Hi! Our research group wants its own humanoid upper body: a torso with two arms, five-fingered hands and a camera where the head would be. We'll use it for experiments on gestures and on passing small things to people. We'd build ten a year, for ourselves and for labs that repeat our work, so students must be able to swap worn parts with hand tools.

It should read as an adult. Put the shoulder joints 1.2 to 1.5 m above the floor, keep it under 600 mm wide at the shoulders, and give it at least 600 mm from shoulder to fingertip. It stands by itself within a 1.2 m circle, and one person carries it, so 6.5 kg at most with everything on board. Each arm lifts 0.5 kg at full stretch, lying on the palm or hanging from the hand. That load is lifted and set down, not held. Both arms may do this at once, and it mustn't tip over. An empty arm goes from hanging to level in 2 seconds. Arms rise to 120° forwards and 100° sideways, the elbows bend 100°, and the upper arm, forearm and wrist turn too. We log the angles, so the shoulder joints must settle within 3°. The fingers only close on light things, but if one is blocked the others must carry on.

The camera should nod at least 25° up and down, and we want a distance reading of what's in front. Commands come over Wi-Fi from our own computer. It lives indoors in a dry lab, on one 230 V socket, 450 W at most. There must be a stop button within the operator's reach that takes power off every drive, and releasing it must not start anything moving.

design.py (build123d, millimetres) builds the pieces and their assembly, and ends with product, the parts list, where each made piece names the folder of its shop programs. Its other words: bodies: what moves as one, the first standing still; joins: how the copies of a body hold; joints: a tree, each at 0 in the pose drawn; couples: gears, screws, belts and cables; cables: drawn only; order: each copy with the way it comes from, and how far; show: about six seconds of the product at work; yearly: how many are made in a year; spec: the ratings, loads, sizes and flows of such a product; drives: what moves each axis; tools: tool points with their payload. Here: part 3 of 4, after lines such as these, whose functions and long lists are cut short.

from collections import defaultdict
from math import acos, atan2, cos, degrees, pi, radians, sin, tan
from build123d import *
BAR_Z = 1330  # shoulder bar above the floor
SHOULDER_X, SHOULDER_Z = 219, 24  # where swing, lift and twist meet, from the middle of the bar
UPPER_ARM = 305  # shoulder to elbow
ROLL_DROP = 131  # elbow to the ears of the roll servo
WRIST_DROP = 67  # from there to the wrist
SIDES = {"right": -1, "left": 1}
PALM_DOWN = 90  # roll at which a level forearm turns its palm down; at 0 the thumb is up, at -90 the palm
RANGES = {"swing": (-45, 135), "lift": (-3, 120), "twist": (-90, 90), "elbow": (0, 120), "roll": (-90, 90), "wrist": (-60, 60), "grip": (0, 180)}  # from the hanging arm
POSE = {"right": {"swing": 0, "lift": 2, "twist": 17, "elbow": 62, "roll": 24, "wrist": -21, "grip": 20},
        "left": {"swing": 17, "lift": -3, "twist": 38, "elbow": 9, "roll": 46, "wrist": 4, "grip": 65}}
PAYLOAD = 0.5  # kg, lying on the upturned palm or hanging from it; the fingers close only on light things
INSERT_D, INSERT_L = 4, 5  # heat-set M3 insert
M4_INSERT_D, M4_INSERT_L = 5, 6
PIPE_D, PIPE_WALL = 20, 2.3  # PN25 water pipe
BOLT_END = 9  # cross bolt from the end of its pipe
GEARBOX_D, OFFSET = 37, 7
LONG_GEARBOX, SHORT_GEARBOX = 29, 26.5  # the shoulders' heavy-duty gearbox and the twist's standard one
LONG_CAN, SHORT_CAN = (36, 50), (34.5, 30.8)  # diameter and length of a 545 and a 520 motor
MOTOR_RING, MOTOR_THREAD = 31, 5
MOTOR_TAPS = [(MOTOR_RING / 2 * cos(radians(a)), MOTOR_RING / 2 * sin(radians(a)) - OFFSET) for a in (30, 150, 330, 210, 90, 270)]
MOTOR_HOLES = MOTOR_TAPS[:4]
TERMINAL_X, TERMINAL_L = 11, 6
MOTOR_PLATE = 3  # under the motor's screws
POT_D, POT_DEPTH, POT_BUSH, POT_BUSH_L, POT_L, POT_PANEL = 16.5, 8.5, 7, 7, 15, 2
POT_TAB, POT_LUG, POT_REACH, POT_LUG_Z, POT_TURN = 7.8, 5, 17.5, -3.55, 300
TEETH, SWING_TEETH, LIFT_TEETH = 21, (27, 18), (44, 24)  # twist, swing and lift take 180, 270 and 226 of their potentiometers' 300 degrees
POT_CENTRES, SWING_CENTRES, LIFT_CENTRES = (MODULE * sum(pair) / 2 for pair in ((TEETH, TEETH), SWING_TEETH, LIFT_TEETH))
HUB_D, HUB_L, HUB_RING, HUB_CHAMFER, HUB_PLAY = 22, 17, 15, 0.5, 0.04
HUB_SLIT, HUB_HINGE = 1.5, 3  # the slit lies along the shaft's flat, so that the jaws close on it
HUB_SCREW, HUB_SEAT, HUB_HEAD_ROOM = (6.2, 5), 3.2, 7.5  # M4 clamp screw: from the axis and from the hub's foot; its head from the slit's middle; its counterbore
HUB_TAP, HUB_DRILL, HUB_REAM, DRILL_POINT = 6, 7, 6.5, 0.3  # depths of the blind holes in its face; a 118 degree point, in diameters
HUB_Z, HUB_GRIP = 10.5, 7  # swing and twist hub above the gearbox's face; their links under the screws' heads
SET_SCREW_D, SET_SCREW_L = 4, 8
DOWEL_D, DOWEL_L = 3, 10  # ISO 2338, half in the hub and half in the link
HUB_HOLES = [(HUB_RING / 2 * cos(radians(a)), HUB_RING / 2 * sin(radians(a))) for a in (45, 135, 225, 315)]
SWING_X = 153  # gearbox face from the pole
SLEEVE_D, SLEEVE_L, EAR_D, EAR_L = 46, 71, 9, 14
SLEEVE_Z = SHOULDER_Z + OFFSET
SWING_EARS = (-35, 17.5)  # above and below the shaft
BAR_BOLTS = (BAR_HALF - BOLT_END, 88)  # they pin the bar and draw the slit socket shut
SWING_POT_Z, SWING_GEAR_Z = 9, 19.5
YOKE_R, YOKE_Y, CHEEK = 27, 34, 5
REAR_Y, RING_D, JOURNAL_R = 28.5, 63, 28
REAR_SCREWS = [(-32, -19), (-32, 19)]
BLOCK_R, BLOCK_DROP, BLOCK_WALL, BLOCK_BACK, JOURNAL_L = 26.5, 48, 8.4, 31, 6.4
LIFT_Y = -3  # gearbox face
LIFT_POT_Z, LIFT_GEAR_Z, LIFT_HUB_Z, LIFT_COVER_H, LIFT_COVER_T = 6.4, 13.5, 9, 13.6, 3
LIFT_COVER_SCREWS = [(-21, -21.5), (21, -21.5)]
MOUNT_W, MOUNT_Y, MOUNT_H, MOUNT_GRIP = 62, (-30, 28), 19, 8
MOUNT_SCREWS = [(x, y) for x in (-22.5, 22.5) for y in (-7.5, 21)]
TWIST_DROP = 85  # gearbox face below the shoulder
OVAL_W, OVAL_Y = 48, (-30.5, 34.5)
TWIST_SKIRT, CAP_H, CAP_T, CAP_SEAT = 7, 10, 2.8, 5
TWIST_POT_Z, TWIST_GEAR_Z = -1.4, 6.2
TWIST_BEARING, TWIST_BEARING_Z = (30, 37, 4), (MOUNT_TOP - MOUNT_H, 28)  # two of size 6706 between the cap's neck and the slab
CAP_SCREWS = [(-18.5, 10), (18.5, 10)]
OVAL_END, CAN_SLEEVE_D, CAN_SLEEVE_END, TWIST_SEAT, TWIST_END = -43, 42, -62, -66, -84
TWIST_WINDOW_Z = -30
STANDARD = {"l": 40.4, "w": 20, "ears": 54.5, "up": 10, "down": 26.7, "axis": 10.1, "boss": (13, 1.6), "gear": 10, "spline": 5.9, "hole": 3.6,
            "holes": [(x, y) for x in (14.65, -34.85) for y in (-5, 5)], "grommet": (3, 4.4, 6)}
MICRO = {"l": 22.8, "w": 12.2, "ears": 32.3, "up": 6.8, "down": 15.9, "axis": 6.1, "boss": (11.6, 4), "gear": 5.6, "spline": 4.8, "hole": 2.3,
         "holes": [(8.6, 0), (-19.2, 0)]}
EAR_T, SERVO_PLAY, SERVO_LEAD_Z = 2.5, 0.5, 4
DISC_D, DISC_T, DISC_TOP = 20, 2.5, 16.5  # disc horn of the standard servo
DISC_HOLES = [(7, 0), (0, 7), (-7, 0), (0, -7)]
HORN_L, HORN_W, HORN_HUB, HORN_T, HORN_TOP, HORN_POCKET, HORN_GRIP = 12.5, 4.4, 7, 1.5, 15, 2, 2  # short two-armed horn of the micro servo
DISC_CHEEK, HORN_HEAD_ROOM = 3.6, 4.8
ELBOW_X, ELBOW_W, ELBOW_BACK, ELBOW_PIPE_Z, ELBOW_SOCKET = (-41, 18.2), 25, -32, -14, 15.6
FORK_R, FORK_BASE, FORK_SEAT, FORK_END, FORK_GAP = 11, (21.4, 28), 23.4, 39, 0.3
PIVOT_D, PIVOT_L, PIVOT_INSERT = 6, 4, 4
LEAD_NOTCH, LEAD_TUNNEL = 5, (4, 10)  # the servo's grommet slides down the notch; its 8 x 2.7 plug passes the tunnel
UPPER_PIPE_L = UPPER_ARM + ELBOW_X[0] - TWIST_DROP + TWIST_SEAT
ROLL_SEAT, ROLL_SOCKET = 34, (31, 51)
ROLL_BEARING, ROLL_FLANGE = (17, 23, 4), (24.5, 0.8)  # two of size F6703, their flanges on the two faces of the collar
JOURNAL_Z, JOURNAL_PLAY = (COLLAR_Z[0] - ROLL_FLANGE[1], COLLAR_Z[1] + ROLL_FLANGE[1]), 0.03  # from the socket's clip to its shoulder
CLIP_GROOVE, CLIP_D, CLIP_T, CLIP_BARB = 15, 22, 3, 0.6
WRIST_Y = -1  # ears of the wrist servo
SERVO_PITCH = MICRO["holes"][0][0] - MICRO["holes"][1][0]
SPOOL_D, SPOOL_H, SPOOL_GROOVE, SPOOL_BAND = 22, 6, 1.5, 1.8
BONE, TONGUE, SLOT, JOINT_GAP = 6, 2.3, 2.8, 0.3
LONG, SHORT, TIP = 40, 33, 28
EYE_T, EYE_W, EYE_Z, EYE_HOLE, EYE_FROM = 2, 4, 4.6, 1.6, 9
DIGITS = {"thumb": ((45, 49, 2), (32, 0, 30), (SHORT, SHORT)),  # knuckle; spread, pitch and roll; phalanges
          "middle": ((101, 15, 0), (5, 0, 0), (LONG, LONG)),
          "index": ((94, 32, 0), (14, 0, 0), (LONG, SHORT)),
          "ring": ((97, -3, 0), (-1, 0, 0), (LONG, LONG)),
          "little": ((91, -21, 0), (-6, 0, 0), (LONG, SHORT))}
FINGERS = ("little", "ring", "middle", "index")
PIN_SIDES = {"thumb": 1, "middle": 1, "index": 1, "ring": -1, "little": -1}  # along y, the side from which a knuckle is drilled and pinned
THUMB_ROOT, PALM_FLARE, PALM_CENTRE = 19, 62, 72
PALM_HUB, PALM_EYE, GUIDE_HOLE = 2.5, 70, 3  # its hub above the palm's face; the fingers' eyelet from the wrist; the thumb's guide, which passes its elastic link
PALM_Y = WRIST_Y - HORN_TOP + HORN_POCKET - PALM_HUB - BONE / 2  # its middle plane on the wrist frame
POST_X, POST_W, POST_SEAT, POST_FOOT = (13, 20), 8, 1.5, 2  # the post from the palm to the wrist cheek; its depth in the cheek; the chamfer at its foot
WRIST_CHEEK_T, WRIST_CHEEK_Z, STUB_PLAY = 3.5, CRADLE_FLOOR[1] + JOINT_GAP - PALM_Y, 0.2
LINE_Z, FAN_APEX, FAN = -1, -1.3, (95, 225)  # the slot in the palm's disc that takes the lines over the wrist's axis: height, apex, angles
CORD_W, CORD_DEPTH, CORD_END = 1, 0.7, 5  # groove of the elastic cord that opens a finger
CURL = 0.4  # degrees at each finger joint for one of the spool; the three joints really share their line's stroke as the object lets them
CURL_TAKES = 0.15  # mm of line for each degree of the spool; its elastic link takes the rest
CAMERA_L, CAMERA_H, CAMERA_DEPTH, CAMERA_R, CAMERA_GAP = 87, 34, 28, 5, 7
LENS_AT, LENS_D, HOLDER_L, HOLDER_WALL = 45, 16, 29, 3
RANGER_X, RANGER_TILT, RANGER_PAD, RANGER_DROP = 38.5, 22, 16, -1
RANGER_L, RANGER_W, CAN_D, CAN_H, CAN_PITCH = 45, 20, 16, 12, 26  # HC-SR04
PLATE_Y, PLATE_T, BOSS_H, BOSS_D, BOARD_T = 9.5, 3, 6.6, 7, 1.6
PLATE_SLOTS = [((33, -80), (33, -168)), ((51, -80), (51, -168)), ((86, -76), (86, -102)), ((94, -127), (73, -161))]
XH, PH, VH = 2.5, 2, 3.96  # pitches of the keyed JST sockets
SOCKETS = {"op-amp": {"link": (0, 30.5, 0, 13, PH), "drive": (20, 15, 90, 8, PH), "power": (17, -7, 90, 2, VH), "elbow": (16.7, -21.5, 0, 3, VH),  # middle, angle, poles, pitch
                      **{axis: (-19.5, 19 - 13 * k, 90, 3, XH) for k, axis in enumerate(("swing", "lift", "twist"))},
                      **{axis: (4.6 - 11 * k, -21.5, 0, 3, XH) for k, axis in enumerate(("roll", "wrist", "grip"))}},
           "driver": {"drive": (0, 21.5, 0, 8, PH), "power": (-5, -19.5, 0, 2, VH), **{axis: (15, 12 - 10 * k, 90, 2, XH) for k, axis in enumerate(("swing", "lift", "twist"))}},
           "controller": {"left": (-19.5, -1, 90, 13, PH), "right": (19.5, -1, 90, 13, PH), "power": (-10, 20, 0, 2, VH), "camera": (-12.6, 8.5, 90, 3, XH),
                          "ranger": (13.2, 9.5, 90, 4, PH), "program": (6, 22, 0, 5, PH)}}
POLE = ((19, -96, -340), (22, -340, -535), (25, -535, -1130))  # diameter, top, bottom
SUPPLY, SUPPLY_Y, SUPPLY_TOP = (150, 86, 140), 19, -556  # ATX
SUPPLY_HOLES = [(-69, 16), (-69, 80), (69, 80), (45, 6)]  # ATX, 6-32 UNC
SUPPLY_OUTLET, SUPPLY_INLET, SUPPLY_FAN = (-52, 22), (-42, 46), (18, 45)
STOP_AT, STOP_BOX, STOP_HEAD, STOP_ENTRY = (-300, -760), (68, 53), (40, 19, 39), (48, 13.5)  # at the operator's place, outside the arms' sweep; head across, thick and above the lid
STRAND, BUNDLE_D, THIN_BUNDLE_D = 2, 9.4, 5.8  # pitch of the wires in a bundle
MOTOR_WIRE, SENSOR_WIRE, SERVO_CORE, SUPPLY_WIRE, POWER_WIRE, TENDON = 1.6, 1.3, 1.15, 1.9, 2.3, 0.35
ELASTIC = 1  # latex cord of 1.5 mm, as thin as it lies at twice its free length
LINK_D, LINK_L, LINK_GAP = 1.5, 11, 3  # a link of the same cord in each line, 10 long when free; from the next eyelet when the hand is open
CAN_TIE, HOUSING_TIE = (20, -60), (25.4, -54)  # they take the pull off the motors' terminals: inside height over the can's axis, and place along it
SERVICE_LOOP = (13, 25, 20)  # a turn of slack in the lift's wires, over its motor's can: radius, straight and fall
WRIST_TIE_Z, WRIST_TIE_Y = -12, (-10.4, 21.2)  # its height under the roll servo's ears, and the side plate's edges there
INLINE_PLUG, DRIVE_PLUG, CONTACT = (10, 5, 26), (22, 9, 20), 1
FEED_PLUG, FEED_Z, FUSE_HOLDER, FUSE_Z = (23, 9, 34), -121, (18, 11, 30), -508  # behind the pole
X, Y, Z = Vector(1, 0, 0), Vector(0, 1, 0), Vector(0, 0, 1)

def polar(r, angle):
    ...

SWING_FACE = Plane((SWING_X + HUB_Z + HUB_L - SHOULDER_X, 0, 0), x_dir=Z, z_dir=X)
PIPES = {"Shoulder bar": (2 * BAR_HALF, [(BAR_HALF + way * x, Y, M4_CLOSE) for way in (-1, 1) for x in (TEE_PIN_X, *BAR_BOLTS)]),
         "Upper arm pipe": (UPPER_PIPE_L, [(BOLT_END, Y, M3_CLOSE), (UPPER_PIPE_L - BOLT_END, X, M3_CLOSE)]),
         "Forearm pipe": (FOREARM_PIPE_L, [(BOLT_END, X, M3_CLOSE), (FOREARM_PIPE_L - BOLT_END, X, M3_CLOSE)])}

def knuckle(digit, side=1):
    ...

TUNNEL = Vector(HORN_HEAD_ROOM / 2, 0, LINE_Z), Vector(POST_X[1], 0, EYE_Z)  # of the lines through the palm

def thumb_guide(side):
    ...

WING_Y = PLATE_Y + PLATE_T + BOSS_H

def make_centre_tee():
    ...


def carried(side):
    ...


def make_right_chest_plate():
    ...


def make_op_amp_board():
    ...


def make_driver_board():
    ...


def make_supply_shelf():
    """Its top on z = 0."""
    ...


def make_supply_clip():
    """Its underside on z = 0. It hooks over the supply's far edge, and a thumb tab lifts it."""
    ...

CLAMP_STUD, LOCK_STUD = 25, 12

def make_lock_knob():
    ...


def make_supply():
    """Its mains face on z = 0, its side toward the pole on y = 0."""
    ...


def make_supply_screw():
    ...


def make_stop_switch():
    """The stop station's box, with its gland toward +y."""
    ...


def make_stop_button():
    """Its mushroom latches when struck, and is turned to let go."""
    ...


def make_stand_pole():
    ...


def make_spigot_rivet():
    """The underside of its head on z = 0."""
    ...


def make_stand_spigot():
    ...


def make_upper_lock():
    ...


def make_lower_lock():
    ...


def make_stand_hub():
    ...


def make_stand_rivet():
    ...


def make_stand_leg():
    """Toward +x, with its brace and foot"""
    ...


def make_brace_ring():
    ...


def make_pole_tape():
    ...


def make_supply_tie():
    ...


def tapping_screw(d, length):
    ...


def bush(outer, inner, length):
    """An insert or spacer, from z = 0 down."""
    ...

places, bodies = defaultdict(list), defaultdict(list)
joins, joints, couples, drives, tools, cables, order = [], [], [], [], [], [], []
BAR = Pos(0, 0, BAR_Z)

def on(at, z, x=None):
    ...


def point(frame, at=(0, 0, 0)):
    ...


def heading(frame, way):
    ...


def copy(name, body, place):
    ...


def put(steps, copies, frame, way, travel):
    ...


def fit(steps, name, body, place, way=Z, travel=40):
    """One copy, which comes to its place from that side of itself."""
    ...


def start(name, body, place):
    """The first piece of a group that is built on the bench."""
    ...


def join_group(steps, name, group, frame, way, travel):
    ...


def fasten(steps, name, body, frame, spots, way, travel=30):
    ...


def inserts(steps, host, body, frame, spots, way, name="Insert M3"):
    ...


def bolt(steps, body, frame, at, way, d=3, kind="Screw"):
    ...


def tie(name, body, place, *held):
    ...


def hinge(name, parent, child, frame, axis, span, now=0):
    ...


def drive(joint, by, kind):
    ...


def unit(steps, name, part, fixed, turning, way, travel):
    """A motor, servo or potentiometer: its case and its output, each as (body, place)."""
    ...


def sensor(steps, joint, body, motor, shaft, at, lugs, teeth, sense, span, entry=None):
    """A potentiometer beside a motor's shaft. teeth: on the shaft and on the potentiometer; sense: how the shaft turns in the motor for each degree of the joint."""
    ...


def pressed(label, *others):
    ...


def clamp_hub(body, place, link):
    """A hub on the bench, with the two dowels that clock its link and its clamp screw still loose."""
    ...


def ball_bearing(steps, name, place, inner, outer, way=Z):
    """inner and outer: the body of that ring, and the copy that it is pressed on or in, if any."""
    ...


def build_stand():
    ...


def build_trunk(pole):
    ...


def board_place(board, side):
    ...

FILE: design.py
def build_arm(name, side):
    """One arm from the bar to the fingertips. It gives the frames that its harness follows."""
    pose, out = POSE[name], X * side
    yoke, block, upper, fore, wrist, hand, spool = (f"{name} {link}" for link in ("yoke", "block", "upper arm", "forearm", "wrist frame", "palm", "spool"))
    centre = BAR * Pos(side * SHOULDER_X, 0, SHOULDER_Z)
    f1 = centre * Rot(-pose["swing"], 0, 0)
    f2 = f1 * Rot(0, -side * pose["lift"], 0)
    f3 = f2 * Rot(0, 0, -side * pose["twist"])
    f4 = f3 * Pos(0, 0, -UPPER_ARM) * Rot(-pose["elbow"], 0, 0)
    ears = f4 * Pos(0, 0, -ROLL_DROP)
    f5 = ears * Rot(0, 0, -side * (pose["roll"] - PALM_DOWN))
    f6 = f5 * Pos(0, 0, -WRIST_DROP) * Rot(0, side * pose["wrist"], 0)
    f7 = f5 * Pos(0, -EAR_T, SERVO_PITCH - WRIST_DROP) * Rot(0, side * pose["grip"], 0)
    for axis, parent, child, frame, way in (("swing", "frame", yoke, f1, -X), ("lift", yoke, block, f2, -Y * side), ("twist", block, upper, f3, -Z * side), ("elbow", upper, fore, f4, -X),
                                            ("roll", fore, wrist, f5, -Z * side), ("wrist", wrist, hand, f6, Y * side), ("grip", wrist, spool, f7, Y * side)):
        hinge(f"{name} {axis}", parent, child, frame, way, RANGES[axis], pose[axis])
    span = lambda axis: [v - pose[axis] for v in RANGES[axis]]
    found = {"f1": f1, "f2": f2, "f3": f3, "f4": f4, "f5": f5, "f7": f7}

    # swing drive
    motor = found["swing motor"] = centre * on(out * (SWING_X - SHOULDER_X), out, -Y * side)
    shaft = f1 * on(out * (SWING_X - SHOULDER_X), out, Z * side)
    found["sleeve"], steps = start("Motor sleeve", "frame", BAR * Rot(0, 0, 90 - 90 * side))
    inserts(steps, found["sleeve"], "frame", motor, [(0, y, 0) for y in SWING_EARS], Z)
    join_group(order, f"{name} sleeve", steps, BAR, out, 40)
    for x in BAR_BOLTS:
        bolt(order, "frame", BAR, out * x, -Y, 4, "Cap screw")
    _, steps = start("Swing cover", "frame", motor)
    found["swing pot"], mesh = sensor(steps, f"{name} swing", "frame", motor, shaft, (0, -SWING_CENTRES, SWING_POT_Z), -1, SWING_TEETH, -side, span("swing"))
    pair = unit(steps, "Shoulder motor", "shaft", ("frame", motor), (yoke, shaft), -Z, 40)
    drive(f"{name} swing", pair, "shoulder")
    fasten(steps, "Screw M3x6", "frame", motor, [(x, y, MOTOR_PLATE) for x, y in MOTOR_HOLES[:3]], Z)
    join_group(order, f"{name} swing drive", steps, motor, Z, 90)
    fasten(order, "Screw M3x16", "frame", motor, [(0, SWING_EARS[0], SWING_POT_Z + POT_PANEL)], Z)
    fasten(order, "Screw M3x8", "frame", motor, [(0, SWING_EARS[1], MOTOR_PLATE)], Z)
    place = f1 * Rot(0, 90 - 90 * side, 0)
    fork, steps = start("Yoke", yoke, place)
    hub, aside = clamp_hub(yoke, shaft * Pos(0, 0, HUB_Z), fork)
    gear = pressed(fit(aside, "Swing gear", yoke, shaft * Pos(0, 0, SWING_GEAR_Z), travel=15), hub)
    join_group(order, f"{name} swing hub", aside, shaft, Z, 30)
    joins.append([hub, pair[1], "clamp"])
    mesh(order, gear, "Swing sensor gear")
    inserts(steps, fork, yoke, place, [(x, REAR_Y, z) for x, z in REAR_SCREWS], Y)
    join_group(order, f"{name} yoke", steps, f1, out, 30)
    fasten(order, "Screw M3x12", yoke, place, [(SWING_FACE.origin.X + HUB_GRIP, a, b) for a, b in HUB_HOLES], X)

    # lift drive
    motor = found["lift motor"] = f2 * on(Y * LIFT_Y, -Y, X)
    shaft = f1 * on(Y * LIFT_Y, -Y, X)
    case, steps = start("Shoulder block", block, motor)
    inserts(steps, case, block, f2, [(x, y, -BLOCK_DROP) for x, y in MOUNT_SCREWS], -Z)
    found["lift pot"], mesh = sensor(steps, f"{name} lift", block, motor, shaft, (0, -LIFT_CENTRES, LIFT_POT_Z), 1, LIFT_TEETH, -side, span("lift"), [-Z * (POT_L + 0.5), -Y * 30])
    found["lift pair"] = unit(steps, "Shoulder motor", "shaft", (block, motor), (yoke, shaft), -Z, 80)
    drive(f"{name} lift", found["lift pair"], "shoulder")
    fasten(steps, "Screw M3x6", block, motor, [(x, y, MOTOR_PLATE) for x, y in MOTOR_HOLES], Z)
    hub, aside = clamp_hub(yoke, shaft * Pos(0, 0, LIFT_HUB_Z), fork)
    join_group(steps, f"{name} lift hub", aside, shaft, Z, 30)
    joins.append([hub, found["lift pair"][1], "clamp"])
    mesh(steps, pressed(fit(steps, "Lift gear", yoke, shaft * Pos(0, 0, LIFT_GEAR_Z)), hub), "Lift sensor gear")
    cover, aside = start("Lift cover", block, motor * Pos(0, 0, BLOCK_WALL))
    inserts(aside, cover, block, motor, [(x, y, BLOCK_WALL) for x, y in LIFT_COVER_SCREWS], -Z)
    join_group(steps, f"{name} lift cover", aside, motor, Z, 30)
    fasten(steps, "Screw M3x16", block, motor, [(x, y, -MOTOR_PLATE) for x, y in LIFT_COVER_SCREWS], -Z, 60)
    twist_shaft = f2 * Pos(0, 0, -TWIST_DROP)
    motor = found["twist motor"] = f3 * Pos(0, 0, -TWIST_DROP) * Rot(0, 0, 180)
    cap = copy("Twist cap", upper, motor)
    mount, aside = start("Twist mount", block, f2 * Pos(0, 0, -BLOCK_DROP))
    ball_bearing(aside, "Twist bearing", twist_shaft * Pos(0, 0, TWIST_BEARING_Z[1]), (upper, cap), (block, mount), -Z)
    twist_hub, bench = clamp_hub(block, twist_shaft * Pos(0, 0, HUB_Z), mount)
    join_group(aside, f"{name} twist hub", bench, twist_shaft, -Z, 40)
    fasten(aside, "Screw M3x12", block, twist_shaft, [(x, y, HUB_Z + HUB_L + HUB_GRIP) for x, y in HUB_HOLES], Z)
    join_group(steps, f"{name} twist mount", aside, f2, -Z, 10)
    fasten(steps, "Screw M3x12", block, f2, [(x, y, -BLOCK_DROP - MOUNT_GRIP) for x, y in MOUNT_SCREWS], -Z)
    join_group(order, f"{name} shoulder", steps, f1, Y, 70)
    fasten(order, "Cap screw M3x10", yoke, f1, [(a, -YOKE_Y, b) for a, b in HUB_HOLES], -Y)
    fit(order, "Rear cheek", yoke, place * on(Y * REAR_Y, Y, X), travel=60)
    fasten(order, "Screw M3x10", yoke, place, [(x, YOKE_Y, z) for x, z in REAR_SCREWS], Y)

    # twist drive
    _, steps = start("Twist plate", upper, motor)
    found["twist pot"], mesh = sensor(steps, f"{name} twist", upper, motor, twist_shaft, (0, POT_CENTRES, TWIST_POT_Z), 1, (TEETH, TEETH), side, span("twist"))
    pair = unit(steps, "Twist motor", "shaft", (upper, motor), (block, twist_shaft), -Z, 45)
    drive(f"{name} twist", pair, "twist")
    fasten(steps, "Screw M3x6", upper, motor, [(x, y, MOTOR_PLATE) for x, y in MOTOR_HOLES], Z)
    gear = pressed(copy("Shaft gear", block, twist_shaft * Pos(0, 0, TWIST_GEAR_Z)), pair[1])
    mesh(steps, gear)
    found["twist housing"], aside = start("Twist housing", upper, motor)
    inserts(aside, found["twist housing"], upper, motor, [(x, y, -TWIST_SKIRT) for x, y in CAP_SCREWS], Z)
    join_group(steps, f"{name} twist housing", aside, motor, -Z, 65)
    put(steps, [cap], motor, Z, 40)
    fasten(steps, "Screw M3x20", upper, motor, [(x, y, MOTOR_PLATE + CAP_SEAT) for x, y in CAP_SCREWS], Z)
    put(steps, [gear], motor, Z, 40)
    ball_bearing(steps, "Twist bearing", twist_shaft * Pos(0, 0, TWIST_BEARING_Z[0]), (upper, cap), (block, mount))
    join_group(order, f"{name} twist drive", steps, motor, -Z, 30)
    joins.append([twist_hub, pair[1], "clamp"])  # drawn tight through the window in the cap's neck

    # upper arm and elbow
    seat = -UPPER_ARM - ELBOW_X[0]
    found["upper pipe"] = fit(order, "Upper arm pipe", upper, f3 * Pos(0, 0, seat), -Z, 25)
    bolt(order, upper, f3, Z * (seat + UPPER_PIPE_L - BOLT_END), out)
    servo = found["elbow servo"] = f3 * on(out * ELBOW_PIPE_Z - Z * UPPER_ARM, -out, -Z)
    horn = f4 * on(out * ELBOW_PIPE_Z, -out, -Z)
    housing, steps = start(f"{name.title()} elbow housing", upper, servo)
    inserts(steps, housing, upper, servo, [(0, 0, ELBOW_BACK)], -Z, "Short insert M3")
    drive(f"{name} elbow", unit(steps, "Elbow servo", "horn", (upper, servo), (fore, horn), Z, 35), "elbow")
    fasten(steps, "Tapping screw 2.9x9.5", upper, servo, [(x, y, EAR_T) for x, y in STANDARD["holes"]], Z)
    fit(steps, "Elbow fork", fore, horn, X)
    fasten(steps, "Screw M3x6", fore, horn, [(x, y, DISC_TOP + DISC_CHEEK) for x, y in DISC_HOLES], Z)
    fit(steps, "Pivot sleeve", upper, servo * Pos(0, 0, ELBOW_BACK), -Z, 10)
    fasten(steps, "Screw M3x8", upper, servo, [(0, 0, ELBOW_BACK - PIVOT_L)], -Z)
    join_group(order, f"{name} elbow", steps, f3, -Z, 25)
    bolt(order, upper, f3, Z * (seat + BOLT_END), -Y)
    found["forearm pipe"] = fit(order, "Forearm pipe", fore, ears * Pos(0, 0, ROLL_SEAT), -Z, 25)
    bolt(order, fore, f4, Z * (-FORK_SEAT - BOLT_END), out)

    # wrist
    collar, steps = start(f"{name.title()} wrist frame", wrist, f5)
    found["collar"] = collar
    lying = on(Y * WRIST_Y, -Y, -Z)
    roll_servo, wrist_servo, grip_servo = found["servos"] = f5 * Rot(0, 0, -90), f5 * Pos(0, 0, -WRIST_DROP) * lying, f5 * Pos(0, -EAR_T, SERVO_PITCH - WRIST_DROP) * lying
    near, far = ((x, y, EAR_T) for x, y in MICRO["holes"])
    drive(f"{name} roll", unit(steps, "Wrist servo", "horn", (wrist, roll_servo), (fore, ears * Rot(0, 0, -90)), Y * side, 35), "wrist")
    fasten(steps, "Tapping screw 2.2x9.5", wrist, roll_servo, [far], Z)
    fasten(steps, "Tapping screw 2.2x9.5", wrist, roll_servo, [near], Z)
    drive(f"{name} wrist", unit(steps, "Wrist servo", "horn", (wrist, wrist_servo), (hand, f6 * lying), Z, 25), "wrist")
    drive(f"{name} grip", unit(steps, "Grip servo", "horn", (wrist, grip_servo), (spool, f7 * lying), Z, 25), "wrist")
    fasten(steps, "Tapping screw 2.2x9.5", wrist, grip_servo, [near, far], Z)
    fasten(steps, "Tapping screw 2.2x9.5", wrist, wrist_servo, [near], Z)
    lower = ball_bearing(steps, "Roll bearing", f5 * Pos(0, 0, JOURNAL_Z[0]), (fore,), (wrist, collar))
    steps[-1] = {"put": lower, "path": [heading(f5, move) for move in (Z * (HORN_TOP + 0.2 - JOURNAL_Z[0]), out * 30)]}
    fit(steps, "Roll spacer", fore, ears * Pos(0, 0, JOURNAL_Z[0] + ROLL_BEARING[2]), travel=15)
    ball_bearing(steps, "Roll bearing", f5 * on(Z * JOURNAL_Z[1], -Z, X), (fore,), (wrist, collar), -Z)
    socket = fit(steps, "Forearm socket", fore, ears, travel=20)
    joins.append([fit(steps, "Roll clip", fore, f5 * on(Z * (JOURNAL_Z[0] - CLIP_T), Z, -out), -X, 25), socket, "snap"])
    fit(steps, "Spool", spool, f7 * lying * Pos(0, 0, HORN_TOP - HORN_POCKET), travel=10)
    for body, frame in ((fore, ears), (spool, f7 * lying)):
        fasten(steps, "Screw M2x6", body, frame, [(0, 0, HORN_TOP + HORN_GRIP)], Z, 45)

    # hand
    back = found["palm"] = f6 * on(Y * PALM_Y, Y, -Z)
    palm_copy, aside = start(f"{name.title()} palm", hand, back)
    tools.append({"on": palm_copy, "at": point(back, (PALM_CENTRE, 0, BONE / 2)), "payload_kg": PAYLOAD})
    for digit in DIGITS:
        found[digit] = build_finger(aside, name, side, digit, back, palm_copy)
    join_group(steps, f"{name} hand", aside, f6, -Y, 45)
    fasten(steps, "Screw M2x6", hand, f6 * lying, [(0, 0, HORN_TOP + HORN_GRIP)], Z)
    fit(steps, "Wrist cheek", hand, back * Pos(0, 0, WRIST_CHEEK_Z), travel=10)
    fasten(steps, "Tapping screw 2.9x9.5", hand, back, [(sum(POST_X) / 2, 0, WRIST_CHEEK_Z + WRIST_CHEEK_T)], Z)
    join_group(order, f"{name} wrist", steps, f4, -Z, 25)
    bolt(order, fore, ears, Z * (ROLL_SEAT + BOLT_END), out)
    return found


def build_finger(hand_steps, name, side, digit, back, palm_copy):
    """Three phalanges on three pins. It gives each one's body, frame and length."""
    bend, links, pins = CURL * POSE[name]["grip"], [], []
    root, way = back * knuckle(digit, side), side * PIN_SIDES[digit]
    parent, holder, frame, steps = f"{name} palm", palm_copy, root, []
    for k, length in enumerate((*DIGITS[digit][2], TIP), 1):
        body, place = f"{name} {digit} {k}", frame * Rot(0, -bend, 0)
        bone = fit(steps, {LONG: "Long phalanx", SHORT: "Short phalanx", TIP: "Fingertip"}[length], body, place, X, 10)
        knurl = Y * (way if k == 1 else 1)
        pins.append(copy("Finger pin", parent, frame * on(-knurl * BONE / 2, knurl)))
        joins.append([pins[-1], holder, "press"])
        if k > 1:
            put(steps, pins[-1:], frame, Y, 8)
        hinge(body, parent, body, frame, -Y, [CURL * v for v in RANGES["grip"]], bend)
        couples.append({"follows": body, "drive": f"{name} grip", "ratio": CURL, "cable": True})
        links.append((body, place, length))
        parent, holder, frame = body, bone, place * Pos(length, 0, 0)
    join_group(hand_steps, f"{name} {digit}", steps, links[0][1], X, 10)
    put(hand_steps, pins[:1], root, Y * way, 35)
    return links


stand_pole = build_stand()
head = build_trunk(stand_pole)
arms = {name: build_arm(name, side) for name, side in SIDES.items()}


# ================================================================ harness
COLOURS = {"black": "#18181a", "red": "#c4281e", "orange": "#e2702a", "yellow": "#e0c040", "green": "#1f8a50", "teal": "#2a8c8c", "blue": "#2a50b4", "purple": "#7a3c8c", "white": "#e6e2da",
           "grey": "#8c8c90", "brown": "#8a4a2a"}
SECTION = [(0, 0)] + [(STRAND * r * cos(radians(a)), STRAND * r * sin(radians(a))) for r, step in ((1, 60), (2, 30)) for a in range(0, 360, step)]
SHOULDER_LOOP = {  # the free arch, as outward, back and up: one point on the frame, four on the yoke, three on the block, two on the upper arm
    "right": [(146, -34, 66), (-36, -42, 60), (4, -46, 50), (24, -47, 31), (33, -47, 17), (40, -47, -12), (37, -46, -47), (34, -45, -64), (27, -42, -98), (10, -35, -148)],
    "left": [(143, -34, 63), (-38, -42, 42), (-8, -46, 32), (9, -47, 18), (17, -47, 4), (22, -47, -22), (19, -46, -54), (15, -45, -70), (7, -44, -100), (-4, -41, -140)]}
SENSOR_COLOURS = {"swing": ("orange", "white", "brown"), "lift": ("grey", "teal", "blue"), "twist": ("white", "blue", "teal")}
MOTOR_COLOURS = {"swing": ("orange", "red"), "lift": ("black", "brown"), "twist": ("yellow", "teal")}


def directions(path):
    """Along a path of (body, point) or (body, point, direction); a given direction holds either way round."""
    steps = [(b[1] - a[1]).normalized() for a, b in zip(path, path[1:])]
    smooth = [a + b for a, b in zip(steps[:1] + steps, steps + steps[-1:])]
    return [(p[2] * (1 if p[2].dot(way) > 0 else -1) if len(p) > 2 else way).normalized() for p, way in zip(path, smooth)]


def wire(d, colour, path):
    cables.append({"d": d, "finish": COLOURS[colour] + " plastic", "through": [[p[0], p[1], way] for p, way in zip(path, directions(path))]})


def route(body, frame, *spots):
    """Points of a cable on one body; a spot is x, y, z, and may go on with a direction."""
    return [(body, point(frame, s[:3]), *([heading(frame, s[3])] if len(s) > 3 else [])) for s in spots]


def strands(path, loose):
    """The wires of a bundle along a path, spread by loose at each of its points."""
    across, laid = Vector(0.3, 1, 0.2), []
    for p, way, spread in zip(path, directions(path), loose):
        across = (across - way * across.dot(way)).normalized()
        laid.append([(p[0], p[1] + (across * a + way.cross(across) * b) * spread, way) for a, b in SECTION])
    return [list(strand) for strand in zip(*laid)]


def pole_of(board, side, socket, k=None, rise=13):
    """From one pole of a socket, or its middle, up through the plug."""
    x, y, angle, poles, pitch = SOCKETS[board][socket]
    at = board_place(board, side) * Pos(x, y, BOARD_T) * Rot(0, 0, angle) * Pos(0 if k is None else pitch * (k - (poles - 1) / 2), 0, 0)
    return route("frame", at, (0, 0, 0, Z), (0, 0, rise, Z))


def plugged(d, colour, k, run, *plugs):
    """A wire in several lengths, which meet in inline plugs; each plug is its body, its place and the run that follows it."""
    for body, place, after in plugs:
        into, out = (route(body, place, *((XH * (k - 1), 0, way * z, Z) for z in (INLINE_PLUG[2] / 2, CONTACT))) for way in (-1, 1))
        wire(d, colour, run + into)
        run = out[::-1] + after
    wire(d, colour, run)


def lug(body, pot, k):
    """The end of a wire that is soldered to a potentiometer's lug from behind."""
    return route(body, pot, ((k - 1) * POT_LUG * 0.9, -14, POT_LUG_Z - 0.3, Z))


def servo_lead(path):
    cores = strands(path, [SERVO_CORE / STRAND / 3 ** 0.5] * len(path))[1:7:2]
    for colour, core in zip(("brown", "red", "orange"), cores):
        wire(SERVO_CORE, colour, core)


def wire_arm(name, side):
    arm, out = arms[name], X * side
    yoke, block, upper, fore, wrist = (f"{name} {link}" for link in ("yoke", "block", "upper arm", "forearm", "wrist frame"))
    at = lambda body, frame, *spots: route(body, frame, *((side * s[0], s[1], s[2], *(Vector(side * w.X, w.Y, w.Z) for w in s[3:])) for s in spots))
    sleeve_tie = BAR * on((side * 119, 0, SLEEVE_Z), out, Vector(0, -cos(radians(20)), sin(radians(20))).cross(out))
    strap_y = SLEEVE_D / 2 + BUNDLE_D / 2 + 1.2
    upper_tie, fore_tie = arm["f3"] * Pos(0, 0, -196) * Rot(0, 0, 180 + side * 20), arm["f4"] * Pos(0, 0, -FORK_END - 9) * Rot(0, 0, 180 + side * 50)
    under_tie = (0, PIPE_D / 2 + THIN_BUNDLE_D / 2, 0, -Z)
    loop = SHOULDER_LOOP[name]
    path = (at("frame", BAR, (76, -9, -84), (77, -18, -33), (93, -27, 12)) + [("frame", point(sleeve_tie, (0, strap_y, 0)), Vector(side, 0, 0.8))] + at("frame", BAR, loop[0])
            + at(yoke, arm["f1"], *loop[1:5]) + at(block, arm["f2"], *loop[5:8]) + at(upper, arm["f3"], *loop[8:]) + route(upper, upper_tie, under_tie)
            + at(upper, arm["f3"], (24, -10, -236), (40, -5, -270), (43, -4, -290)) + at(fore, arm["f4"], (39, -11, -10), (27, -19, -30)) + route(fore, fore_tie, under_tie)
            + at(fore, arm["f4"], (26, -10, -66)))
    laid = strands(path, [1.2, 1.4, 1.2, 1, 1.5, 1.9, 1.3, 1, 1.2, 1.4, 1, 1.2, 1.6, 1.5, 1, 1.2, 1, 1.2, 1.4, 1.4, 1, 1.6])
    to_swing, to_lift, to_plug, to_twist, to_elbow = 4, 5, 11, 13, 15  # points of the path before each branch
    tie("Sleeve tie", "frame", sleeve_tie, arm["sleeve"])
    tie("Pipe tie", upper, upper_tie, arm["upper pipe"])
    tie("Pipe tie", fore, fore_tie, arm["forearm pipe"])
    for k, kind in ((7, "Bundle tie"), (10, "Bundle tie"), (16, "Small tie")):
        body, middle, way = laid[0][k]
        tie(kind, body, on(middle, way, laid[1][k][1] - middle))
    count = iter(range(len(SECTION) + 2))

    def inline_plug(body, frame, spot, way):
        (_, middle, along), = at(body, frame, (*spot, Vector(way)))
        place = on(middle, along, heading(frame, Y).cross(along))
        fit(order, "Inline plug", body, place, -Y, 5)
        return body, place

    def out_of_chest(board, socket, pole=None):
        """From a socket through the slanted slot, each wire in its own place."""
        n, (a, b) = next(count), (Vector(x, 0, z) for x, z in PLATE_SLOTS[-1])
        spot = b + (a - b) * (n // 2 / 10) + X * (1.4 if n % 2 else -1.4)
        lead = pole_of(board, side, socket, pole)
        behind, inside, front = at("frame", BAR, (spot.X, WING_Y + 12, spot.Z, Y), (spot.X, PLATE_Y, spot.Z, Y), (spot.X - 1, -3 - n % 3 * 2, spot.Z + 16))
        return lead + [("frame", (lead[1][1] + behind[1]) / 2 + Y * 14), behind, inside, front]

    def on_can(x):
        """Once round the service loop, which pays out as the shoulder swings and lifts, and under the tie on the lift motor's can."""
        (r, straight, fall), y, (front, rear) = SERVICE_LOOP, CAN_TIE[0] - OFFSET - 1, (CAN_TIE[1] + dz for dz in (4, -4))
        turn = [(a, *polar(r + side * x, a)) for a in range(0, 360, 90)]
        coil = [(side * (across - r), y + fall * (1 - a / 360), front - back - straight * (a <= 180)) for a, across, back in turn]
        return route(block, arm["lift motor"], *coil, (x, y, front, Z), (x, y, rear, Z))

    # servos
    tie("Wrist tie", wrist, arm["f5"] * Pos(0, 0, WRIST_TIE_Z) * Rot(0, 90 - 90 * side, 0), arm["collar"])
    end, beside = -MICRO["axis"] - 1, MICRO["w"] / 2 + 1.3
    tied = lambda y: [(12, y, 0), (beside, y, WRIST_TIE_Z, Z)]
    servo_ends = {"roll": [*tied(1.8), (8, -2, -17), (6, end, -15.5), (2, end, -14.6, X)],
                  "wrist": [*tied(7.4), (10, 11, -32), (9, 11, 4 - WRIST_DROP), (7.5, 11, end + 1.5 - WRIST_DROP), (2, 11, end - WRIST_DROP, X)],  # inside the sweep of the palm's post
                  "grip": [*tied(4.6), (9, 6, -28), (8, 9, SERVO_PITCH - WRIST_DROP + end + 3), (2, 9, SERVO_PITCH - WRIST_DROP + end, X)]}
    for k, (axis, tail) in enumerate(servo_ends.items()):
        servo_lead(out_of_chest("op-amp", axis) + laid[k] + at(wrist, arm["f5"], (19, 3 * k - 6, 43), (17.5, 2.2 * k - 2, 22), *tail))
    elbow_plug = inline_plug(upper, arm["f3"], (24, -22, -234), (0.3, 0, -1))
    for k, colour in enumerate(("blue", "teal", "purple")):
        z, x = SERVO_LEAD_Z - STANDARD["down"] + (k - 1) * STRAND, STANDARD["axis"] + LEAD_TUNNEL[0] / 2
        spots = (-42, -8, z - 20), (-26, 14, z - 19), (-8, 24, z - 8), (x - 3, 22, z), (x, 13, z, Y), (x, STANDARD["grommet"][1] / 2, z, Y)  # round the back, clear of the fork
        tail = route(upper, arm["elbow servo"], *((s[0], -side * s[1], *s[2:]) for s in spots))
        plugged(SUPPLY_WIRE, colour, k, out_of_chest("op-amp", "elbow", k) + laid[3 + k][:to_elbow], (*elbow_plug, tail))

    # twist drive
    motor, z = arm["twist motor"], -SHORT_GEARBOX - SHORT_CAN[1] - TERMINAL_L / 2
    plug_place = arm["f3"] * on((side * (loop[8][0] - 17), -47, -88), (-side * 0.4, 0, -1), X)
    fit(order, "Inline plug", upper, plug_place, -Z, 5)
    chest_plug = inline_plug("frame", BAR, (90, -20, -52), (0, -0.15, 1))
    for k, colour in enumerate(SENSOR_COLOURS["twist"]):
        x = (k - 1) * 1.6
        inside = route(upper, motor, (x, OVAL_Y[1] + 9, TWIST_WINDOW_Z + 1), (x, OVAL_Y[1] - 3, TWIST_WINDOW_Z, Y), (x + 4, POT_CENTRES + x, TWIST_WINDOW_Z + 6))
        plugged(SENSOR_WIRE, colour, k, out_of_chest("op-amp", "twist", k) + at("frame", BAR, (84 + x, -18, -100)), (*chest_plug, laid[6 + k][2:to_plug]),
                (upper, plug_place, inside + lug(upper, arm["twist pot"], k)))
    tie("Housing tie", upper, motor * Pos(0, -OFFSET, HOUSING_TIE[1]), arm["twist housing"])
    for k, colour in enumerate(MOTOR_COLOURS["twist"]):
        way = 2 * k - 1
        held = (way * 1.2, HOUSING_TIE[0] - OFFSET - 1.1, HOUSING_TIE[1], Z)
        wire(MOTOR_WIRE, colour, out_of_chest("driver", "twist", k) + laid[9 + k][:to_twist]
             + route(upper, motor, (way * 1.2, 41, OVAL_END + 3), (way * 1.2, 33, OVAL_END - 3), (way * 1.2, 23, OVAL_END - 4), held, (way * 9, 16, z - 3), (way * 24, 1, z), (way * 20, -OFFSET, z, X), (way * (TERMINAL_X + 0.3), -OFFSET, z, X)))

    # lift drive
    end = -LONG_GEARBOX - LONG_CAN[1] - TERMINAL_L
    tie("Can tie", block, arm["lift motor"] * Pos(0, -OFFSET, CAN_TIE[1]), arm["lift pair"][0])
    for k, colour in enumerate(MOTOR_COLOURS["lift"]):
        x = TERMINAL_X * (2 * k - 1)
        wire(MOTOR_WIRE, colour, out_of_chest("driver", "lift", k) + laid[11 + k][:to_lift] + at(yoke, arm["f1"], (-36, -8, loop[1][2] + 2 * k), (-10, 36, 38 + 2 * k))
             + on_can(3.4 * (2 * k - 1)) + route(block, arm["lift motor"], (x, 11, end - 6), (x, -2, end - 13), (x, -OFFSET, end, Z)))
    plug_place = arm["f1"] * on((-side * 14, -27, loop[1][2] - 1), (side, 0.5, -0.2), Y)
    fit(order, "Inline plug", yoke, plug_place, -Z, 5)
    for k, colour in enumerate(SENSOR_COLOURS["lift"]):
        y = -LIFT_CENTRES - 3 + (k - 1) * 1.5
        tail = at(yoke, arm["f1"], (12, 14, 40 + 1.5 * k), (2, 38, 35 + 1.5 * k)) + on_can(1.5 * (k - 1))
        tail += route(block, arm["lift motor"], (16, 9, -74 - 1.5 * k), (23, -12, -70 - 1.5 * k), (14, y, -58), (11, y, -40, Z)) + lug(block, arm["lift pot"], k)
        plugged(SENSOR_WIRE, colour, k, out_of_chest("op-amp", "lift", k) + laid[13 + k][:to_lift], (yoke, plug_place, tail))

    # swing drive
    chest_plug = inline_plug("frame", BAR, (90, -8, -94), (0, 0, 1))
    for k, colour in enumerate(SENSOR_COLOURS["swing"]):
        x = (k - 1) * POT_LUG
        over = at("frame", BAR, (138, -10, 68 + 1.5 * k), (148, 22, 62 + 1.5 * k)) if side > 0 else []
        tail = laid[16 + k][1:to_swing] + over + route("frame", arm["swing pot"], (x, -POT_REACH - 12, POT_LUG_Z - 4), (x, -POT_REACH, POT_LUG_Z, Y))
        plugged(SENSOR_WIRE, colour, k, out_of_chest("op-amp", "swing", k), (*chest_plug, tail))
    x = SWING_X + end + 1.5
    for k, colour in enumerate(MOTOR_COLOURS["swing"]):  # pole 1 goes to the same terminal of every gear motor: here the front one on the right, the rear one on the left
        over = [(x, -8, 17), (x, 6, 19), (x, TERMINAL_X, SLEEVE_Z - 1.5, Z)] if k == (side < 0) else [(x, -TERMINAL_X, SLEEVE_Z - 1.5, Z)]
        wire(MOTOR_WIRE, colour, out_of_chest("driver", "swing", k) + at("frame", BAR, (56 + 3 * k, -6, -85), (58 + 3 * k, -18, -35), (x, -17 - 2 * k, 3), *over))

    # between the boards
    wire(4, "grey", pole_of("op-amp", side, "drive", rise=16) + at("frame", BAR, (62 if side > 0 else 45, 50, -70)) + pole_of("driver", side, "drive", rise=16)[::-1])
    wire(5, "brown", pole_of("controller", 1, name, rise=16) + at("frame", BAR, (52 if side > 0 else 20, 58, -125), (44, 54, -78)) + pole_of("op-amp", side, "link", rise=16)[::-1])
    for digit in DIGITS:
        string_finger(name, side, digit)


def string_finger(name, side, digit):
    """A line from the spool closes the finger. It crosses the wrist's axis, so that the wrist's range changes its way by 0.7 mm in a stroke of 31.
    An elastic link in each line lets the other fingers close on when one is blocked: it gives 2.4 N with its finger half closed and 3.6 N with it straight,
    so that all five ask 0.12 to 0.18 N m of the servo, which never stalls. An elastic cord along the finger's back, knotted at twice its
    free length, opens it with 1.5 N, or 4.4 N mm against the 2.6 N mm of the longest finger's weight."""
    arm, hand = arms[name], f"{name} palm"
    k, r = list(DIGITS).index(digit), SPOOL_D / 2 - SPOOL_GROOVE + 0.5
    dy, dz = polar(0.4, 72 * k)
    eye = lambda body, place, x=0: route(body, place, (x, dy, EYE_Z + dz, X))
    groove = arm["f5"] * Pos(0, WRIST_Y - EAR_T - HORN_TOP + HORN_POCKET - SPOOL_H / 2, SERVO_PITCH - WRIST_DROP)
    line = route(f"{name} spool", groove, *((-side * r * cos(radians(a)), 0, r * sin(radians(a)), Vector(-side * sin(radians(a)), 0, -cos(radians(a)))) for a in (160, 100, 40, -20)))
    line += route(hand, arm["palm"], (FAN_APEX, dy / 2, LINE_Z + dz / 2), *((*(end + Vector(0, dy, dz)), TUNNEL[1] - TUNNEL[0]) for end in TUNNEL))
    root = arm["palm"] * knuckle(digit, side)
    if digit == "thumb":
        guides = eye(hand, arm["palm"] * thumb_guide(side)) + eye(hand, root, 1.5 - EYE_FROM)
        near, far = (p[1] for p in guides)
    else:  # the four links lie side by side on the palm's stem
        guides = eye(hand, arm["palm"], PALM_EYE) + eye(hand, root, 1.5 - EYE_FROM)
        near, far = (point(arm["palm"], (x, side * LINK_D * (FINGERS.index(digit) - 1.5), EYE_Z)) for x in (POST_X[1], PALM_EYE))
    way, wound = (near - far).normalized(), LINK_GAP + CURL_TAKES * POSE[name]["grip"]
    link = [(hand, far + way * (wound + along), way) for along in (LINK_L, 0)]
    wire(LINK_D, "black", link)
    line += guides if digit == "thumb" else link + guides
    back = CORD_DEPTH - BONE / 2 - ELASTIC / 2 - 0.1
    cord = route(hand, root, (-CORD_END, 0, -BONE / 2 - ELASTIC / 2))
    for body, place, length in arm[digit]:
        line += eye(body, place, EYE_FROM) + (eye(body, place, length - EYE_FROM) if length != TIP else [])
        cord += route(body, place, (-0.8, 0, back - 0.5), (3, 0, back, X), (length - CORD_END, 0, back, X))
    wire(TENDON, "grey", line)
    wire(ELASTIC, "black", cord)

def wire_trunk():
    at = lambda *spots: route("frame", BAR, *spots)
    x, y = SUPPLY_OUTLET[0], SUPPLY_Y + SUPPLY_OUTLET[1]
    outlet = lambda a, b: at((x + a, y + b, SUPPLY_TOP - 3, Z), (x + a, y + b, SUPPLY_TOP + 6, Z))
    bottom = SUPPLY_TOP - SUPPLY[2]

    # the supply's spare leads
    plug_place = BAR * on((-48, -54, -824), (0.7, -0.2, -0.7), Y)
    fit(order, "ATX plug", "frame", plug_place, -Z, 10)
    path = at((x, y, SUPPLY_TOP - 3, Z), (x, y, SUPPLY_TOP + 5, Z), (x, y - 17, SUPPLY_TOP + 22), (x + 6, 4, SUPPLY_TOP - 8), (-54, 2, -615), (-86, 0, -665), (-93, -12, -735), (-84, -36, -783))
    path += route("frame", plug_place, (0, 0, -8, Z), (0, 0, -CONTACT, Z))
    colours = ("black", "black", "red", "orange", "yellow", "black", "red", "purple", "red", "orange", "orange", "yellow", "black", "red", "red", "orange", "yellow", "blue", "black")
    for colour, strand in zip(colours, strands(path, [0.9, 0.9, 1.6, 2.6, 2.8, 2.2, 1.6, 1.1, 1, 1])):
        wire(SUPPLY_WIRE, colour, strand)
    plug_place = BAR * on((-80, -14, -826), (0.2, 0, -1), Y)
    fit(order, "Drive plug", "frame", plug_place, -Z, 10)
    wire(4, "black", outlet(-7, 0) + at((x - 24, y - 8, SUPPLY_TOP + 16), (-102, 22, -585), (-134, 8, -660), (-106, -6, -745)) + route("frame", plug_place, (0, 0, -10, Z), (0, 0, -CONTACT, Z)))

    # stop station, in the supply's enable wire, on a lead of 1.4 m
    stop = Pos(*STOP_AT, 0)
    put(order, [copy("Stop switch", "frame", stop), copy("Stop button", "frame", stop * Pos(0, 0, STOP_BOX[1]))], stop, Z, 40)
    wire(4, "black", outlet(0, 7.2) + at((x - 14, y + 16, SUPPLY_TOP + 20), (-86, y + 16, SUPPLY_TOP - 20), (-86, 30, -720), (-104, -4, -850), (-110, -110, -1150), (-150, -330, 8 - BAR_Z))
         + route("frame", stop, (40, 220, 3), (0, STOP_ENTRY[0] + 30, STOP_ENTRY[1], Y), (0, *STOP_ENTRY, Y)))

    # feed of the chest, each rail through its own fuse; the boards' wires are spliced to the plug's four contacts
    feed = BAR * Pos(0, (POLE[0][0] + FEED_PLUG[1]) / 2, FEED_Z)
    label = fit(order, "Feed plug", "frame", feed, Y)
    tie("Pole tie", "frame", BAR * Pos(0, 0, FEED_Z), stand_pole, label)
    rails = {"12 V": (5.5, "yellow", 5, at((14, 40, -462), (62, 26, -432), (72, 24, -385), (38, 24, -305), (9, 22, -235))),
             "5 V": (6.5, "red", -5, at((3, 34, -455), (4, 24, -400), (4, 26, -330), (2, 26, -260)))}  # the lead of 5 V lies behind the pole
    for n, (rail, (d, colour, pole_x, climb)) in enumerate(rails.items()):
        holder, half = BAR * Pos(0, 32 + 16 * n, FUSE_Z), FUSE_HOLDER[2] / 2
        fit(order, f"Fuse holder {rail}", "frame", holder, Y, 10)
        into, onward = (route("frame", holder, (0, 0, way * half, Z), (0, 0, way * CONTACT, Z)) for way in (-1, 1))
        split = route("frame", holder, (0, 0, half + 14, Z))
        wire(POWER_WIRE, colour, outlet(7.4, 5 * n - 4) + at((-24, 35 + 10 * n, SUPPLY_TOP + 14)) + into)
        wire(POWER_WIRE, colour, onward[::-1] + split)
        wire(POWER_WIRE, "black", outlet(7.4, 5 * n - 1.5) + at((-30, 38 + 10 * n, SUPPLY_TOP + 22)) + route("frame", holder, (-13, 0, 0, Z), (-POWER_WIRE, 0, half + 14, Z)))
        wire(d, "black", split + climb + at((pole_x, 18, -175)) + route("frame", feed, (pole_x, 0, -FEED_PLUG[2] / 2, Z), (pole_x, 0, -CONTACT, Z)))
    loads = [(board, side) for side in SIDES.values() for board in carried(side)]
    for n, (board, side) in enumerate(loads):
        for k, colour in enumerate(("yellow" if board == "driver" else "red", "black")):
            px, py = 3.8 * (n - 2), 2.8 * k - 1.4
            lead = pole_of(board, side, "power", k)
            droop = at((side * 14, 44, -118), (side * 34, 42 + 2 * k, -206 - 4 * k), (side * 84, 36, -192 - 6 * k), (side * 112, 40, -140)) if board == "driver" else []
            droop += at((138, 32, -122), (136, 32, -88), (108, 42, -88)) if droop and side > 0 and k else []
            start_run = route("frame", feed, (px, py, CONTACT, Z), (px, py, FEED_PLUG[2] / 2 + 2, Z), (px, 14 + py, 30 + n))
            wire(SUPPLY_WIRE if board == "driver" else POWER_WIRE, colour, start_run + droop + [("frame", lead[1][1] + Vector(0, 10, 8))] + lead[::-1])

    # head
    servo, lead_x, lead_z = head["camera servo"], STANDARD["axis"] + STANDARD["grommet"][0], SERVO_LEAD_Z - STANDARD["down"]
    bar_tie = BAR * on((-27, 0, 0), X, -Z)
    tie("Pipe tie", "frame", bar_tie, head["bar"])
    servo_lead(pole_of("controller", 1, "camera") + at((50, 52, -125), (22, 46, -50), (-10, 28, -8)) + route("frame", bar_tie, (0, PIPE_D / 2 + 2, 0, Z)) + at((-44, 19, 10), (-62, 20, 40))
               + route("frame", servo, (lead_x + 6, -14, lead_z), (lead_x + 7, -4, lead_z), (lead_x, 0, lead_z, X)))
    for k, colour in enumerate(("red", "brown", "grey", "black")):
        px = 2.54 * (k - 1.5)
        wire(1, colour, pole_of("controller", 1, "ranger", k) + at((24 + k, 50, -120), (RANGER_X + 4 * px, 32, -38), (RANGER_X + 2 * px, 6, -35))
             + route("frame", head["ranger"], (px, -RANGER_W / 2 - 7, BOARD_T + 1.2, Y)))
    usb = Pos(-110, 190, 0)
    fit(order, "USB plug", "frame", usb)
    wire(3, "black", route("camera", head["camera"], (-8, CAMERA_DEPTH / -2, LENS_AT + 6, Y), (-14, -CAMERA_DEPTH, LENS_AT + 6))
         + at((30, 38, -5), (8, 34, -70), (-4, 28, -150), (-3, 19, -240), (0, 21, -330), (-4, 20, -470), (-33, 12, -560), (-34, 12, bottom - 10), (-48, 50, -790), (-84, 84, -960), (-106, 120, 25 - BAR_Z))
         + route("frame", usb, (0, -25, 4, Y), (0, 0, 4, Y)))

    # mains
    inlet, mains = BAR * Pos(SUPPLY_INLET[0], SUPPLY_Y + SUPPLY_INLET[1], bottom), Pos(-170, 210, 0)
    joins.append([fit(order, "Inlet plug", "frame", inlet, -Z, 20), "Supply-1", "press"])  # held by its sprung contacts
    fit(order, "Mains plug", "frame", mains)
    wire(6, "black", route("frame", inlet, (0, 0, -42, Z), (-8, 4, -90), (-50, 20, -260)) + route("frame", mains, (10, -90, 50), (0, -35, 12), (0, 0, 19, Y)))


for arm_name, arm_side in SIDES.items():
    wire_arm(arm_name, arm_side)
wire_trunk()


# ================================================================ the pieces
def thread(d, pitch, a, b, male=False):
    return {"male": male, "d": d, "pitch": pitch, "from": list(a), "to": list(b)}


def made(name, material, finish):
    return {name: {"folder": name.lower().replace(" ", "_").replace("-", "_"), "material": material, "finish": finish}}


def bought(name, sold_as, material, finish, grams, **more):
    return {name: {"bought": sold_as, "material": material, "finish": finish, "grams": grams, **more}}


BLACK, SLATE = "#1e1e22 plastic", "#2a2e39 plastic"
BLACK_PRINTS = ("Centre tee", "Motor sleeve", "Swing cover", "Shaft gear", "Swing gear", "Lift gear", "Sensor gear", "Swing sensor gear", "Lift sensor gear", "Yoke", "Rear cheek", "Shoulder block", "Lift cover", "Twist mount", "Twist cap",
                "Twist plate", "Twist housing", "Left elbow housing", "Right elbow housing", "Elbow fork", "Forearm socket", "Left wrist frame", "Right wrist frame", "Spool", "Camera stand", "Ranger mount",
                "Supply shelf", "Supply clip", "Roll spacer", "Roll clip")
SLATE_PRINTS = ("Left chest plate", "Right chest plate", "Camera holder", "Left palm", "Right palm", "Wrist cheek", "Long phalanx", "Short phalanx", "Fingertip")
STAND = "photographic light stand 2 m, three sections, footprint 1 m, 16 mm spigot"
SHOULDER_MOTOR = "heavy-duty gear motor 37 mm, 545 can, steel gears, 12 V 15 W, 10 rpm, 1 N m steady, 5 N m peak, 6 mm D shaft"
TWIST_MOTOR = "gear motor 37 mm, 12 V, 10 rpm, 1 N m"
POT, RANGER, WEBCAM = "rotary potentiometer 16 mm, 10k linear, splined shaft 15, M7", "ultrasonic ranger module HC-SR04, 5 V", "USB webcam 1080p with microphone, 5 V"
STOP = "emergency stop box with M20 gland, 68 x 68, latching 40 mm head, 1 NC"
SERVOS = {"Elbow servo": ("hobby servo standard 65 g, 40 kg class, digital, aluminium middle case, 3.5 N m and 3 A at 5 V, disc horn", BLACK, 63), "Camera servo": ("hobby servo standard 55 g, metal gears, 0.83 N m at 5 V, disc horn", BLACK, 54),
          "Wrist servo": ("hobby servo micro 13 g, digital, metal gears, 0.42 N m and 1.2 A at 5 V", "#25233f plastic", 12), "Grip servo": ("hobby servo micro 13 g, digital, metal gears, blue case, 0.42 N m and 1.2 A at 5 V", "#1f4fb8 plastic", 12)}
MOTOR_THREADS = [thread(3, 0.5, (x, y, 0), (x, y, -MOTOR_THREAD)) for x, y in MOTOR_TAPS]
DISC_THREADS = [thread(3, 0.5, (x, y, DISC_TOP), (x, y, DISC_TOP - DISC_T)) for x, y in DISC_HOLES]

pieces = {}
for name in BLACK_PRINTS + SLATE_PRINTS:
    pieces |= made(name, "PETG", BLACK if name in BLACK_PRINTS else SLATE)
for name in PIPES:
    pieces |= made(name, "PVC", "#ddd5bd plastic")
pieces |= made("Shaft hub", "alloy steel 42CrMo4", "blackened steel")
pieces |= made("Op-amp board", "FR4", "#d8d0bc plastic") | made("Controller board", "FR4", "#d8d0bc plastic") | made("Driver board", "FR4", "#b8281e plastic")
for name, material, finish, grams in (("Stand pole", "aluminium", "black paint", 215), ("Stand spigot", "aluminium", "aluminium", 25), ("Upper lock", "PA6", BLACK, 35), ("Lower lock", "PA6", BLACK, 35),
                                      ("Stand hub", "PA6", BLACK, 70), ("Brace ring", "PA6", BLACK, 15), ("Stand leg", "steel", "black paint", 200), ("Stand rivet", "steel", "zinc steel", 3),
                                      ("Spigot rivet", "aluminium", "aluminium", 0.2)):
    pieces |= bought(name, STAND, material, finish, grams)
for name, sold_as, grams in (("Shoulder motor", SHOULDER_MOTOR, 290), ("Twist motor", TWIST_MOTOR, 163)):
    pieces |= bought(name, sold_as, "steel", "zinc steel", grams, threads=MOTOR_THREADS) | bought(name + " shaft", sold_as, "steel", "steel", 7)
for name, (sold_as, finish, grams) in SERVOS.items():
    pieces |= bought(name, sold_as, "PA6", finish, grams)
    if "disc" in sold_as:
        pieces |= bought(name + " horn", sold_as, "aluminium", "black anodised aluminium", 3, threads=DISC_THREADS)
    else:
        pieces |= bought(name + " horn", sold_as, "aluminium", "black anodised aluminium", 0.8, threads=[thread(2, 0.4, (0, 0, HORN_TOP), (0, 0, HORN_TOP - 6.5))])
pieces |= (bought("Potentiometer", POT, "steel", "zinc steel", 6.5, threads=[thread(POT_BUSH, 0.75, (0, 0, 1), (0, 0, POT_BUSH_L), True)])
           | bought("Potentiometer shaft", POT, "aluminium", "aluminium", 1.3)
           | bought("Potentiometer nut", "panel nut M7 x 0.75 with washer", "brass", "nickel", 0.8, threads=[thread(POT_BUSH, 0.75, (0, 0, 0), (0, 0, 2.5))])
           | bought("Ranger board", RANGER, "FR4", "#1c2f52 paint", 4) | bought("Ranger can", RANGER, "aluminium", "aluminium", 2) | bought("Ranger mesh", RANGER, "steel", "black paint", 0.2)
           | bought("Webcam", WEBCAM, "ABS", BLACK, 75) | bought("Webcam lens", WEBCAM, "glass", "#4a4a58 glass", 1)
           | bought("Supply", "ATX power supply 450 W, 230 V, 12 V 20 A, 5 V 20 A, 3.3 V, earthed, fused", "steel", "black paint", 900,
                    threads=[thread(3.5, 0.794, (x, y, 0), (x, y, 6)) for x, y in SUPPLY_HOLES])
           | bought("Supply screw", "pan head screw 6-32 UNC x 5/16", "steel", "zinc steel", 1, threads=[thread(3.5, 0.794, (0, 0, 0), (0, 0, -8), True)])
           | bought("Stop switch", STOP, "ABS", "#e8c020 plastic", 110) | bought("Stop button", STOP, "PA6", "#c0281e plastic", 25)
           | bought("Clamp knob", "wing knob M5 x 25", "PA6", BLACK, 10, threads=[thread(5, 0.8, (0, 0, 0), (0, 0, -CLAMP_STUD), True)])
           | bought("Lock knob", "wing knob M5 x 12", "PA6", BLACK, 6, threads=[thread(5, 0.8, (0, 0, 0), (0, 0, -LOCK_STUD), True)])
           | bought("Pole tape", "self-adhesive aluminium tape, wound on", "aluminium", "aluminium", 2, flexible=True)
           | bought("Finger pin", "knurled pin 2 x 6, straight knurl on one end", "stainless steel", "steel", 0.15)
           | bought("Pivot sleeve", "plain steel spacer 3.2 x 6 x 4", "steel", "zinc steel", 0.6))
for name, sold_as, rings in (("Twist bearing", "ball bearing 6706-2Z, 30 x 37 x 4", (3, 5)), ("Roll bearing", "flanged ball bearing F6703-2Z, 17 x 23 x 4, flange 24.5 x 0.8", (1.5, 2.8))):
    for ring, grams in zip(("inner", "outer"), rings):
        pieces |= bought(f"{name} {ring} ring", sold_as, "steel", "steel", grams)
for name in (n for n in places if n.endswith(" tie")):
    sold_as, grams = ("cable tie 4.8 x 200, nylon, 220 N", 1.2) if name == "Supply tie" else ("cable tie 2.5 x 200, nylon, 80 N", 0.4)
    pieces |= bought(name, sold_as, "pa66", BLACK if name in ("Can tie", "Housing tie") else "natural white nylon", grams, flexible=True)
for name, sold_as, grams in (("Inline plug", "wire-to-wire plug and socket, 3 poles, keyed, 3 A", 2), ("Drive plug", "disk drive power plug, 4 poles, keyed, 11 A", 4), ("ATX plug", "ATX plug, 20 poles", 8),
                             ("Feed plug", "wire-to-wire power plug and socket, 4 poles at 5.7 mm, keyed, 23 A", 10),
                             ("Fuse holder 12 V", "inline holder with mini blade fuse 10 A", 7), ("Fuse holder 5 V", "inline holder with mini blade fuse 15 A", 7),
                             ("Inlet plug", "moulded IEC C13 plug of the mains cord, 10 A", 20), ("Mains plug", "moulded three-pin mains plug, 6 A", 35), ("USB plug", "moulded USB A plug", 6)):
    pieces |= bought(name, sold_as, "PVC", BLACK, grams)
for name in places:
    kind, _, size = name.rpartition(" ")
    if kind in ("Screw", "Cap screw", "Tapping screw", "Nut", "Lock nut"):
        pieces[name] = {"bought": {"Screw": "ISO7045 ", "Cap screw": "ISO4762 ", "Tapping screw": "TAPPING ", "Nut": "ISO4032 ", "Lock nut": "ISO10511 "}[kind] + size}
for name, sold_as in (("Insert M3", f"INSERT M3x{INSERT_L}"), ("Short insert M3", f"INSERT M3x{PIVOT_INSERT}"), ("Insert M4", f"INSERT M4x{M4_INSERT_L}"), ("Insert M5", "INSERT M5x8"), ("Set screw", f"ISO4026 M4x{SET_SCREW_L}")):
    pieces[name] = {"bought": sold_as}
pieces["Dowel"] = {"bought": f"ISO2338 {DOWEL_D}x{DOWEL_L}"}
pieces["Bar screw"] = {"bought": "ISO7045 M4x30", "finish": "blackened steel"}
pieces["Shaft hub"]["threads"] = ([thread(3, 0.5, (x, y, HUB_L), (x, y, HUB_L - HUB_TAP)) for x, y in HUB_HOLES]
                                  + [thread(4, 0.7, *((HUB_SCREW[0], y, HUB_SCREW[1]) for y in (-HUB_SLIT / 2, -HUB_D / 2 + 2)))])


def gesture(seconds, **sides):
    return {"move": {f"{name} {axis}": angle - POSE[name][axis] for name, angles in sides.items() for axis, angle in angles.items()}, "seconds": seconds}


HEART = {"swing": 17, "lift": 1, "twist": 21, "elbow": 85, "roll": 65, "wrist": 17, "grip": 62}
WAVE = {"swing": 20, "lift": 75, "twist": -80, "elbow": 85, "roll": 85, "wrist": -35, "grip": 0}
REACH = {"swing": 70, "lift": 5, "twist": 0, "elbow": 25, "roll": 20, "wrist": 0, "grip": 0}
show = [gesture(1.6, right=WAVE, left=REACH), gesture(0.6, right={"wrist": 35}, left={"grip": 160}), gesture(0.6, right={"wrist": -35}, left={"elbow": 80, "roll": -80}),
        gesture(1.8, right=HEART, left=HEART), {"move": {"camera tilt": 25}, "seconds": 0.6}, gesture(1.4, **POSE)]
show[-1]["move"]["camera tilt"] = 0


def copies(name, shape):
    return [place * shape for place in places[name]]


if __name__ == "__main__":
    assembly = Compound(children=[
        *copies("Stand pole", make_stand_pole()),  # Stand pole
        *copies("Stand spigot", make_stand_spigot()),  # Stand spigot
        *copies("Spigot rivet", make_spigot_rivet()),  # Spigot rivet
        *copies("Upper lock", make_upper_lock()),  # Upper lock
        *copies("Stand hub", make_stand_hub()),  # Stand hub
        *copies("Brace ring", make_brace_ring()),  # Brace ring
        *copies("Lower lock", make_lower_lock()),  # Lower lock
        *copies("Stand leg", make_stand_leg()),  # Stand leg
        *copies("Stand rivet", make_stand_rivet()),  # Stand rivet
        *copies("Pole tape", make_pole_tape()),  # Pole tape
        *copies("Supply shelf", make_supply_shelf()),  # Supply shelf
        *copies("Supply tie", make_supply_tie()),  # Supply tie
        *copies("Supply clip", make_supply_clip()),  # Supply clip
        *copies("Stop switch", make_stop_switch()),  # Stop switch
        *copies("Stop button", make_stop_button()),  # Stop button
        *copies("Supply", make_supply()),  # Supply
        *copies("Supply screw", make_supply_screw()),  # Supply screw
        *copies("Centre tee", make_centre_tee()),  # Centre tee
        *copies("Insert M5", bush(6, 5, 8)),  # Insert M5
        *copies("Insert M4", bush(M4_INSERT_D, 4, M4_INSERT_L)),  # Insert M4
        *copies("Lock knob", make_lock_knob()),  # Lock knob
        *copies("Right chest plate", make_right_chest_plate()),  # Right chest plate
        *copies("Op-amp board", make_op_amp_board()),  # Op-amp board
        *copies("Tapping screw 2.9x9.5", tapping_screw(2.9, 9.5)),  # Tapping screw 2.9x9.5
        *copies("Driver board", make_driver_board()),  # Driver board
